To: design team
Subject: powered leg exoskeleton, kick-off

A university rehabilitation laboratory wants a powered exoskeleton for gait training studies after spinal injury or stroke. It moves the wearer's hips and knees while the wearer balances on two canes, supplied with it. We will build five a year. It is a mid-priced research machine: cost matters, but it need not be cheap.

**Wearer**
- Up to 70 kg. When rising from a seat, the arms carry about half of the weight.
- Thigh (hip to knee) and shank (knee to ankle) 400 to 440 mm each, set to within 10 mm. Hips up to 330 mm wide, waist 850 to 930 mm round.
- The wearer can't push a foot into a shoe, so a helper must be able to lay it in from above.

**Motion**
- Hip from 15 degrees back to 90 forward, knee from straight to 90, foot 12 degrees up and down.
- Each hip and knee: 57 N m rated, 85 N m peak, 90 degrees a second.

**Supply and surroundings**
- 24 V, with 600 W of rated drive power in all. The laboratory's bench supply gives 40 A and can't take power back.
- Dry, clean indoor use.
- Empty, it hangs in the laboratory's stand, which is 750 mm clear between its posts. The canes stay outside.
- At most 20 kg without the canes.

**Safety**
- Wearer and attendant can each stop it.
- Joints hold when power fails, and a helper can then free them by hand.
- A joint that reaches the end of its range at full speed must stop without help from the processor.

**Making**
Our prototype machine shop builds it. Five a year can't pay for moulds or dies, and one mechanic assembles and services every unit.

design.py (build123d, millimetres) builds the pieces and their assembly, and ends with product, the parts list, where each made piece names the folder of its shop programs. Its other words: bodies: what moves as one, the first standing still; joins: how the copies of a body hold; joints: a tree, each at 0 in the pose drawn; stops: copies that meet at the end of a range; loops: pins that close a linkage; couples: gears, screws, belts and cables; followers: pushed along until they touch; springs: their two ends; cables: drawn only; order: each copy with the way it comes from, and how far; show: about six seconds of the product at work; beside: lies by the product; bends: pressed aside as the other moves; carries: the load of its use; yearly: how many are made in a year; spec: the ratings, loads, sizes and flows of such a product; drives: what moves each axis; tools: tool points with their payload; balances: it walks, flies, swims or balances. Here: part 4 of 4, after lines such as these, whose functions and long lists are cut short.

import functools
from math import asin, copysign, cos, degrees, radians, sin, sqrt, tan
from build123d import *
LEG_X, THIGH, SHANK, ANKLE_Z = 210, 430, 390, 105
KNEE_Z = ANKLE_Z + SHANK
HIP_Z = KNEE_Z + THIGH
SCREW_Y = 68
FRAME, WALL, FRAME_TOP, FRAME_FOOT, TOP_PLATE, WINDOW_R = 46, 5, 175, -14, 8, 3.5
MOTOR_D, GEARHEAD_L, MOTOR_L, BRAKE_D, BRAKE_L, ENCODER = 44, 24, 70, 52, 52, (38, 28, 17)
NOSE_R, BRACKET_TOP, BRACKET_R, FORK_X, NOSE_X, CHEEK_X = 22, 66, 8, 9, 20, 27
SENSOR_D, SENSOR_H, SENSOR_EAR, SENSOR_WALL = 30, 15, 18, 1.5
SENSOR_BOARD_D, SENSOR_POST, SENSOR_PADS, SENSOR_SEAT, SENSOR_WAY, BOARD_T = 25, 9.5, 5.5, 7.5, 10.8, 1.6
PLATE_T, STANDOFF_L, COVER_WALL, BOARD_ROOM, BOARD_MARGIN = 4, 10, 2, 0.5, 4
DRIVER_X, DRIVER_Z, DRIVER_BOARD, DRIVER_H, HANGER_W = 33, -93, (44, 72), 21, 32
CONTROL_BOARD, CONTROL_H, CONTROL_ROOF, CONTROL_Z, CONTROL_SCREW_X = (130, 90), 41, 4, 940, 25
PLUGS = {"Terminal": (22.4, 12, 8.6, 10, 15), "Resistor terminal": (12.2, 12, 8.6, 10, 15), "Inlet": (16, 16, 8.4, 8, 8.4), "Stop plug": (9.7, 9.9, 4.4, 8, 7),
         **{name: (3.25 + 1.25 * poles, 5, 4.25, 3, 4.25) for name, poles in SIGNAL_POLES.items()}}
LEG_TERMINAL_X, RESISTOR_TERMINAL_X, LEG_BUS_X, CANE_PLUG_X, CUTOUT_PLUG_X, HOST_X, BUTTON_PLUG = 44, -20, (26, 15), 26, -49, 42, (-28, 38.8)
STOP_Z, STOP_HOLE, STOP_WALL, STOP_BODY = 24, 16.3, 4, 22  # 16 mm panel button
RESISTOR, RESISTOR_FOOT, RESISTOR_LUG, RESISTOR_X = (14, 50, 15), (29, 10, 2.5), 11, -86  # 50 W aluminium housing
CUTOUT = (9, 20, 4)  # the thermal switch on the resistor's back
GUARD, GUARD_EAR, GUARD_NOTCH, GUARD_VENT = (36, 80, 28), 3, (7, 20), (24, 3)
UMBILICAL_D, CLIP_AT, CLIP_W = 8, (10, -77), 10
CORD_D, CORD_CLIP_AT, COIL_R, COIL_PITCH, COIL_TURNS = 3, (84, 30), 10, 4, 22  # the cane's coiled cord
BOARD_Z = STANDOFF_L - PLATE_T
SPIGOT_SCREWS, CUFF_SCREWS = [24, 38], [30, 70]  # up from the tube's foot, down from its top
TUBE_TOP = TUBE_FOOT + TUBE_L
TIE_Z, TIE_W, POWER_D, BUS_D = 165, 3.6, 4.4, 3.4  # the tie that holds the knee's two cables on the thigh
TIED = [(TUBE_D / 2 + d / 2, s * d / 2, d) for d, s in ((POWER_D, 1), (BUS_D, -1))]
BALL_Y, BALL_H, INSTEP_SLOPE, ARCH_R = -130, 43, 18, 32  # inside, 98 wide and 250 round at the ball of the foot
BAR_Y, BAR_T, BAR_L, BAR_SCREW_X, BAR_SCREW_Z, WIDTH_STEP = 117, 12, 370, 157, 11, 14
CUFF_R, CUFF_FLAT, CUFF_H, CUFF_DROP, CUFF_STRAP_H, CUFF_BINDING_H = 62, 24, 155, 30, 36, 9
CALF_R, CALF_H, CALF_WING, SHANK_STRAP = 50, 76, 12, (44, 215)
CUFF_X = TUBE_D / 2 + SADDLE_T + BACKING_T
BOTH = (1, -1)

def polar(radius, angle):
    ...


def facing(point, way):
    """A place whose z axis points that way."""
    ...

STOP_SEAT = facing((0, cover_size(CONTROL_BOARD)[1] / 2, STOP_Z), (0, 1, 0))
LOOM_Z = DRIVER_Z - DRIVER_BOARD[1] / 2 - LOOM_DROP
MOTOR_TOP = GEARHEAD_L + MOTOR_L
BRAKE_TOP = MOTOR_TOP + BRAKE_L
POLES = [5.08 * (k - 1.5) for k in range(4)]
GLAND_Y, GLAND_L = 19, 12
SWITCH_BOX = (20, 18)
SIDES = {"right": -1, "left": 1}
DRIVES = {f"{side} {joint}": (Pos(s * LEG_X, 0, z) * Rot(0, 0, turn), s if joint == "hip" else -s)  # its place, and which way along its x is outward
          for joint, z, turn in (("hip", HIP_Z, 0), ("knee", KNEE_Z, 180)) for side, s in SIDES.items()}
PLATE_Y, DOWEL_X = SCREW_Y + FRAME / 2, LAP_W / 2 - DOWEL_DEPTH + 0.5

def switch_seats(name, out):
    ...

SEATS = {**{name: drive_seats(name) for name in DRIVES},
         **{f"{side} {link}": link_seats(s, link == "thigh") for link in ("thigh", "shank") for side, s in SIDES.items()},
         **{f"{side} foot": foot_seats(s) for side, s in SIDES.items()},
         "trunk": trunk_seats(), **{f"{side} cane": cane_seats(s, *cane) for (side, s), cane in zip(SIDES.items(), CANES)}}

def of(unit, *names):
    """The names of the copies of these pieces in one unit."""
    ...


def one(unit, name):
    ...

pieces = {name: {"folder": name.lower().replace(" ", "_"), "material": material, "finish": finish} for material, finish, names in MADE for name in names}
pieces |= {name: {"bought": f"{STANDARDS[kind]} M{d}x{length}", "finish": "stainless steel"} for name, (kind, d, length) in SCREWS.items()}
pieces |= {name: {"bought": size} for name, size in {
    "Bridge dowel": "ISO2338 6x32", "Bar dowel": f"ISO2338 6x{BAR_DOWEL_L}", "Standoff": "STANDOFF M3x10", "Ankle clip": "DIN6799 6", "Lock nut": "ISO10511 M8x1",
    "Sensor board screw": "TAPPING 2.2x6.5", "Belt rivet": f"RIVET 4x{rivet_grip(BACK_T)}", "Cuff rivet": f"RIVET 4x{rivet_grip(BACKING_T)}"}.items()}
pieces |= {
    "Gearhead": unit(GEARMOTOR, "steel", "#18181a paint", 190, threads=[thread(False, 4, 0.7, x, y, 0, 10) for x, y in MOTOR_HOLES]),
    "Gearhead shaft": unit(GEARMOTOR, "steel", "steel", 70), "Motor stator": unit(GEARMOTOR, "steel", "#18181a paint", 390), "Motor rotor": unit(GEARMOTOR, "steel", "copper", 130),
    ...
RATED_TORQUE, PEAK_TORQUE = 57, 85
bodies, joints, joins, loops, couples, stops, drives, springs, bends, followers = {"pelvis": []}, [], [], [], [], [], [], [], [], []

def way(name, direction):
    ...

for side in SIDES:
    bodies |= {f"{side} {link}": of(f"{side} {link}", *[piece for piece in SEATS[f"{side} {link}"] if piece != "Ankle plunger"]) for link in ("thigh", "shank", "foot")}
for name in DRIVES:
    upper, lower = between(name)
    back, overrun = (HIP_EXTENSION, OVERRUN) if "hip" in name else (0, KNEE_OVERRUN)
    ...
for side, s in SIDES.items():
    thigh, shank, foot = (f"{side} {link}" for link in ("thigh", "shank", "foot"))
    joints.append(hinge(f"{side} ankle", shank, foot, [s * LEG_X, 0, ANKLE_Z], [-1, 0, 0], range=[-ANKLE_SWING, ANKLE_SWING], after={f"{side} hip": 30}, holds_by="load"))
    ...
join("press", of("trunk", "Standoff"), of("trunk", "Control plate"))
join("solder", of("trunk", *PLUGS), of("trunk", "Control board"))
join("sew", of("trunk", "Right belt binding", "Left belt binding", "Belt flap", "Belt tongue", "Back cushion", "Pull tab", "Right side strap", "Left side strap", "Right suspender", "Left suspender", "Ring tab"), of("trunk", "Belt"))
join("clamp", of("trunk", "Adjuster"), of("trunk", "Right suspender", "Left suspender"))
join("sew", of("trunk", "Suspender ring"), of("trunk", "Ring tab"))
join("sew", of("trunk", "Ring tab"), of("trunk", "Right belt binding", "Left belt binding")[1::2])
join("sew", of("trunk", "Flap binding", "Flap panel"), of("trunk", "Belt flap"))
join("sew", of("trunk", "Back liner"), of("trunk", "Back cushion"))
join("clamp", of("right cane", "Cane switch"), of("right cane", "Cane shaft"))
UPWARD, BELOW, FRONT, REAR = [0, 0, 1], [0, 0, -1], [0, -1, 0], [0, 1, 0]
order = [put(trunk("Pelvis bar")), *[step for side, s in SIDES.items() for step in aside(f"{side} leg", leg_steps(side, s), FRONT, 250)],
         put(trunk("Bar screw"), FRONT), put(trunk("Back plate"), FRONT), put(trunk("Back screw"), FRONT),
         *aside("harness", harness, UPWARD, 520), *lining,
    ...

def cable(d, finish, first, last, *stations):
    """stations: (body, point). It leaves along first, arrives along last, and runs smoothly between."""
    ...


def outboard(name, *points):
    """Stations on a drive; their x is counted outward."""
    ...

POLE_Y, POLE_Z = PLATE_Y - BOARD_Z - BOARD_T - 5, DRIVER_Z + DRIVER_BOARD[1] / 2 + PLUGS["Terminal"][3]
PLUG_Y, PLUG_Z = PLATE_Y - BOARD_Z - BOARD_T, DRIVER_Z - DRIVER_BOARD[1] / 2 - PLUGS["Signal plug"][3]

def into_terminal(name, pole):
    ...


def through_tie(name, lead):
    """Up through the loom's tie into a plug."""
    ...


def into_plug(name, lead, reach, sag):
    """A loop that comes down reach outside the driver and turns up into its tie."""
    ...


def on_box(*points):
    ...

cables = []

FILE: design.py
for name in DRIVES:
    outward, bulge = way(name, (DRIVES[name][1], 0, 0)), 46 if "hip" in name else 84
    for k, colour in enumerate(("#d02838", "#2850c8")):
        y, pole = SCREW_Y - 3 + 6 * k, POLES[2 + k]
        cables.append(cable(2.4, f"{colour} plastic", outward, BELOW, *outboard(name, (MOTOR_D / 2, y, FRAME_TOP + 86), (34, y, FRAME_TOP + 68), (41, y, 110),
                                                                                 (bulge - 8 * k * (bulge > 50), y + 5, 25), (DRIVER_X + 10, POLE_Y + 3 * k, -20)), *into_terminal(name, pole)))
    cables += [
        cable(4, "white plastic", outward, UPWARD, *outboard(name, (ENCODER[0] / 2, SCREW_Y, FRAME_TOP + BRAKE_TOP + 8), (41, SCREW_Y, FRAME_TOP + BRAKE_TOP - 22), (46, SCREW_Y + 4, 150),
                                                             (58, SCREW_Y + 18, 10), (70, PLUG_Y, -70)), *into_plug(name, "encoder", 42, 20)),
        cable(2, "#e8c838 plastic", outward, UPWARD, *outboard(name, (BRAKE_D / 2, SCREW_Y, FRAME_TOP + MOTOR_TOP + 10), (35, SCREW_Y + 8, FRAME_TOP + MOTOR_TOP - 8), (40, SCREW_Y + 12, 150),
                                                               (50, SCREW_Y + 24, 10), (63, PLUG_Y + 5, -70)), *into_plug(name, "brake", 32, 14))]
    for k, (s, colour) in enumerate(zip(BOTH, ("#8fb4f0", "#48a8a0")), 1):
        cables.append(cable(1.8, f"{colour} plastic", way(name, (0, 1, 0)), UPWARD, *outboard(name, (NOSE_X + SENSOR_SEAT + 1.4, SENSOR_PADS, 1.8 * s), (NOSE_X + SENSOR_WAY, SENSOR_D / 2, s), (39, 36, s - 6),
                                                                                              (80, 56, 2 * s - 52), (113 + 3 * s, 70, -92)), *into_plug(name, f"sensor {k}", 64 + 4 * s, 18 + 2 * s)))
    for k, seat in enumerate(switch_seats(name, 1)):
        x, y, z = (seat * Pos(-5.1, 3.7)).position
        cables.append(cable(1.6, ("#e06890 plastic", "white plastic")[k], outward, UPWARD,
                            *outboard(name, (x + 0.5, y, z), (x + 18, y + 4, z - 14), (72 + 8 * k, SCREW_Y + 20, -35), (98 - 12 * k, PLUG_Y - 8, -100)), *into_plug(name, f"limit {k + 1}", 56 - 8 * k, 26 - 4 * k)))

BOX_EDGE, BOX_TOP = -CONTROL_BOARD[1] / 2, BOARD_Z + BOARD_T
for k, (side, s) in enumerate(SIDES.items()):
    hip, knee = f"{side} hip", f"{side} knee"
    behind = lambda *points: [("pelvis", (s * x, y, z)) for x, y, z in points]
    on_thigh = lambda *points: [(f"{side} thigh", (s * (LEG_X + x), y, z)) for x, y, z in points]
    down_thigh = lambda k: [("pelvis", (s * (LEG_X + 46 + 7 * k), 0, HIP_Z)), *on_thigh((30 + 7 * k, -4, 800), (28 + 4 * k, -4 * k, 750), *[(*TIED[k][:2], KNEE_Z + TIE_Z + z) for z in (20, 0, -20)], (40 + 7 * k, -26, 570))]
    pole_y, pole_z = BAR_Y + BAR_T + PLATE_T + BOX_TOP + 5, CONTROL_Z + BOX_EDGE - PLUGS["Terminal"][3]
    bus = on_box((LEG_BUS_X[k], BOX_EDGE - PLUGS["Bus plug"][3], BOX_TOP + 2), (LEG_BUS_X[k] - 6 * s, BOX_EDGE - 22, BOX_TOP + 14))
    cables += [
        cable(POWER_D, "#c02020 plastic", BELOW, BELOW, *behind((LEG_TERMINAL_X + 5, pole_y, pole_z), (80, pole_y, pole_z - 20), (160, pole_y - 4, pole_z + 4), (LEG_X + 16, 120, pole_z + 26),
                                                            (LEG_X + DRIVER_X - 5 * s, 100, pole_z + 24)), *into_terminal(hip, -5)),
        cable(POWER_D, "#c02020 plastic", BELOW, BELOW, *behind((LEG_TERMINAL_X - 5, pole_y, pole_z), (75, pole_y + 6, pole_z - 27), (175, pole_y + 2, pole_z + 6), (LEG_X + 50, 116, HIP_Z + 20), (LEG_X + 54, 40, HIP_Z + 34)),
              *down_thigh(0), *outboard(knee, (DRIVER_X + 4, 60, -6)), *into_terminal(knee, -5)),
        cable(BUS_D, "#5878d8 plastic", BELOW, UPWARD, *bus, *behind((60, pole_y + 14, pole_z - 34), (170, pole_y - 4, pole_z - 50), (LEG_X + 24, 126, HIP_Z + LOOM_Z - 6)),
              *outboard(hip, (DRIVER_X - 2, PLATE_Y + 15, LOOM_Z - 27)), *through_tie(hip, "bus in")),
        cable(BUS_D, "#5878d8 plastic", BELOW, UPWARD, *through_tie(hip, "bus out")[::-1], *outboard(hip, (DRIVER_X + 16, PLUG_Y - 14, LOOM_Z - 26), (84, 48, -100), (66, 34, 0), (58, 16, 18)),
              *down_thigh(1), *outboard(knee, (72, 48, -50)), *into_plug(knee, "bus in", 60, 34))]
lug, (plug_x, plug_y), button_y = RESISTOR[1] / 2 + RESISTOR_LUG, BUTTON_PLUG, STOP_SEAT.position.Y - STOP_BODY
for s, colour in zip(BOTH, ("red plastic", "black plastic")):
    pole, side = RESISTOR_TERMINAL_X + s * POLES[2], RESISTOR_X - 24
    last = [(side, BOX_EDGE, 16), (side, lug, 10), (side + 2, lug + 16, 9), (RESISTOR_X - 11, lug + 24, 8)] if s > 0 else [(RESISTOR_X + 4, BOX_EDGE - 16, 14)]
    cutout = [(RESISTOR_X + s, y, RESISTOR[2] + CUTOUT[2] / 2) for y in (CUTOUT[1] / 2, GUARD[1] / 2 + 6)]
    cables += [cable(2.4, colour, BELOW, [0, 0, -s], *on_box((pole, BOX_EDGE - PLUGS["Terminal"][3], BOX_TOP + 5), (pole - 10, BOX_EDGE - 23 - 2 * s, 24), (-66, BOX_EDGE - 23 - 2 * s, 27), *last,
                                                              *[(RESISTOR_X, s * y, RESISTOR[2] / 2) for y in (lug + 10, lug)])),
               cable(1.6, "white plastic", UPWARD, BELOW, *on_box(*cutout, ((RESISTOR_X + CUTOUT_PLUG_X) / 2, 28 - BOX_EDGE - s, 14), (CUTOUT_PLUG_X - 1.5 * s, PLUGS["Stop plug"][3] - BOX_EDGE, BOX_TOP + 3))),
               cable(1.6, colour, BELOW, [1, 0, 0], *on_box((0, button_y, STOP_Z + 3 * s), (-5, button_y - 8, STOP_Z - 4 + 2 * s), (-10 + s, plug_y - 9, BOX_TOP + 5), (plug_x + PLUGS["Stop plug"][3], plug_y + s, BOX_TOP + 3)))]

# The cane's cord is 1.9 m long and gripped at both ends: its coil reaches a cane that is planted ahead or lies on the floor.
thumb = SEATS["right cane"]["Cane switch"][0] * facing((-SWITCH_BOX[0] / 2 - GLAND_L, GLAND_Y, 0), (-1, 0, 0))
clip_x, clip_y, clip_z = CORD_CLIP_AT[0] - CLIP_AT[0], CORD_CLIP_AT[1], CORD_D / 2 + 1
coil = [(clip_x + 14 + x, clip_y - 32 - COIL_PITCH * k / 4, 2 * COIL_R + z) for k in range(4 * COIL_TURNS + 1) for x, z in [polar(COIL_R, 90 * k - 90)]]
cables.append(cable(CORD_D, "#d02838 plastic", UPWARD, -Plane(thumb).z_dir,
                    *on_box((CANE_PLUG_X, PLUGS["Stop plug"][3] - BOX_EDGE, BOX_TOP + 3), ((CANE_PLUG_X + clip_x) / 2, 32 - BOX_EDGE, 6), *[(clip_x, clip_y + y, clip_z) for y in (20, 6, -6, -16)], *coil),
                    *[("pelvis", point) for point in ((-125, 160, 835), (-190, 230, 740), (thumb * Pos(0, 0, 30)).position, thumb.position)]))


def pose(seconds, **legs):
    return {"move": {f"{side} {joint}": angle for side, angles in legs.items() for joint, angle in zip(("hip", "knee", "ankle"), angles)}, "seconds": seconds}


STRAIGHT, TOE_OFF, SWING, REACH, STANCE, SEATED = (0, 0, 0), (14, 28, 15), (32, 50, 12), (24, 14, -10), (-8, 4, 5), (85, 88, 3)
show = [pose(0.5, right=TOE_OFF), pose(0.4, right=SWING, left=STANCE), pose(0.6, right=REACH), pose(0.5, right=STRAIGHT, left=TOE_OFF),
        pose(0.4, left=SWING, right=STANCE), pose(0.6, left=REACH), pose(0.4, right=TOE_OFF, left=TOE_OFF), pose(1.2, right=SEATED, left=SEATED),
        pose(1.2, right=TOE_OFF, left=TOE_OFF), pose(0.5, right=STRAIGHT, left=STRAIGHT)]

WEARER_KG, BALL_OF_FOOT = 70, -BALL_Y / 1000  # metres ahead of the ankle
product = {
    "name": "Lower limb research exoskeleton", "yearly": 5, "pieces": pieces, "bodies": bodies, "joins": joins, "joints": joints, "loops": loops, "couples": couples,
    "stops": stops, "springs": springs, "bends": bends, "followers": followers, "drives": drives, "cables": cables, "order": order, "show": show,
    "balances": True,  # it walks, but the wearer keeps the balance, with the canes; empty, it hangs in a stand
    # A thigh cuff lifts the wearer's thigh, 10% of the body's mass, and a calf pad the shank and foot, 6%; the soles bear the whole wearer.
    "tools": [{"on": one(f"{side} {link}", piece), "at": [s * (LEG_X - CUFF_X - radius), 0, foot + TUBE_TOP - sum(CUFF_SCREWS) / 2], "payload_kg": round(share * WEARER_KG)}
              for link, piece, radius, foot, share in (("thigh", "Thigh backing", CUFF_R, KNEE_Z, 0.1), ("shank", "Calf backing", CALF_R, ANKLE_Z, 0.06)) for side, s in SIDES.items()],
    "carries": [{"on": [one(f"{side} foot", "Insole") for side in SIDES], "newtons": 10 * WEARER_KG}],
    "beside": [copy for side in SIDES for copy in of(f"{side} cane", *SEATS[f"{side} cane"])],
    "spec": {"grams": 18200,
             "volts": 24, "watts": 600, "loads": [{"joint": name, "newton_metres": PEAK_TORQUE} for name in DRIVES]
             + [{"joint": f"{side} ankle", "newton_metres": round(10 * WEARER_KG * BALL_OF_FOOT)} for side in SIDES]},
}
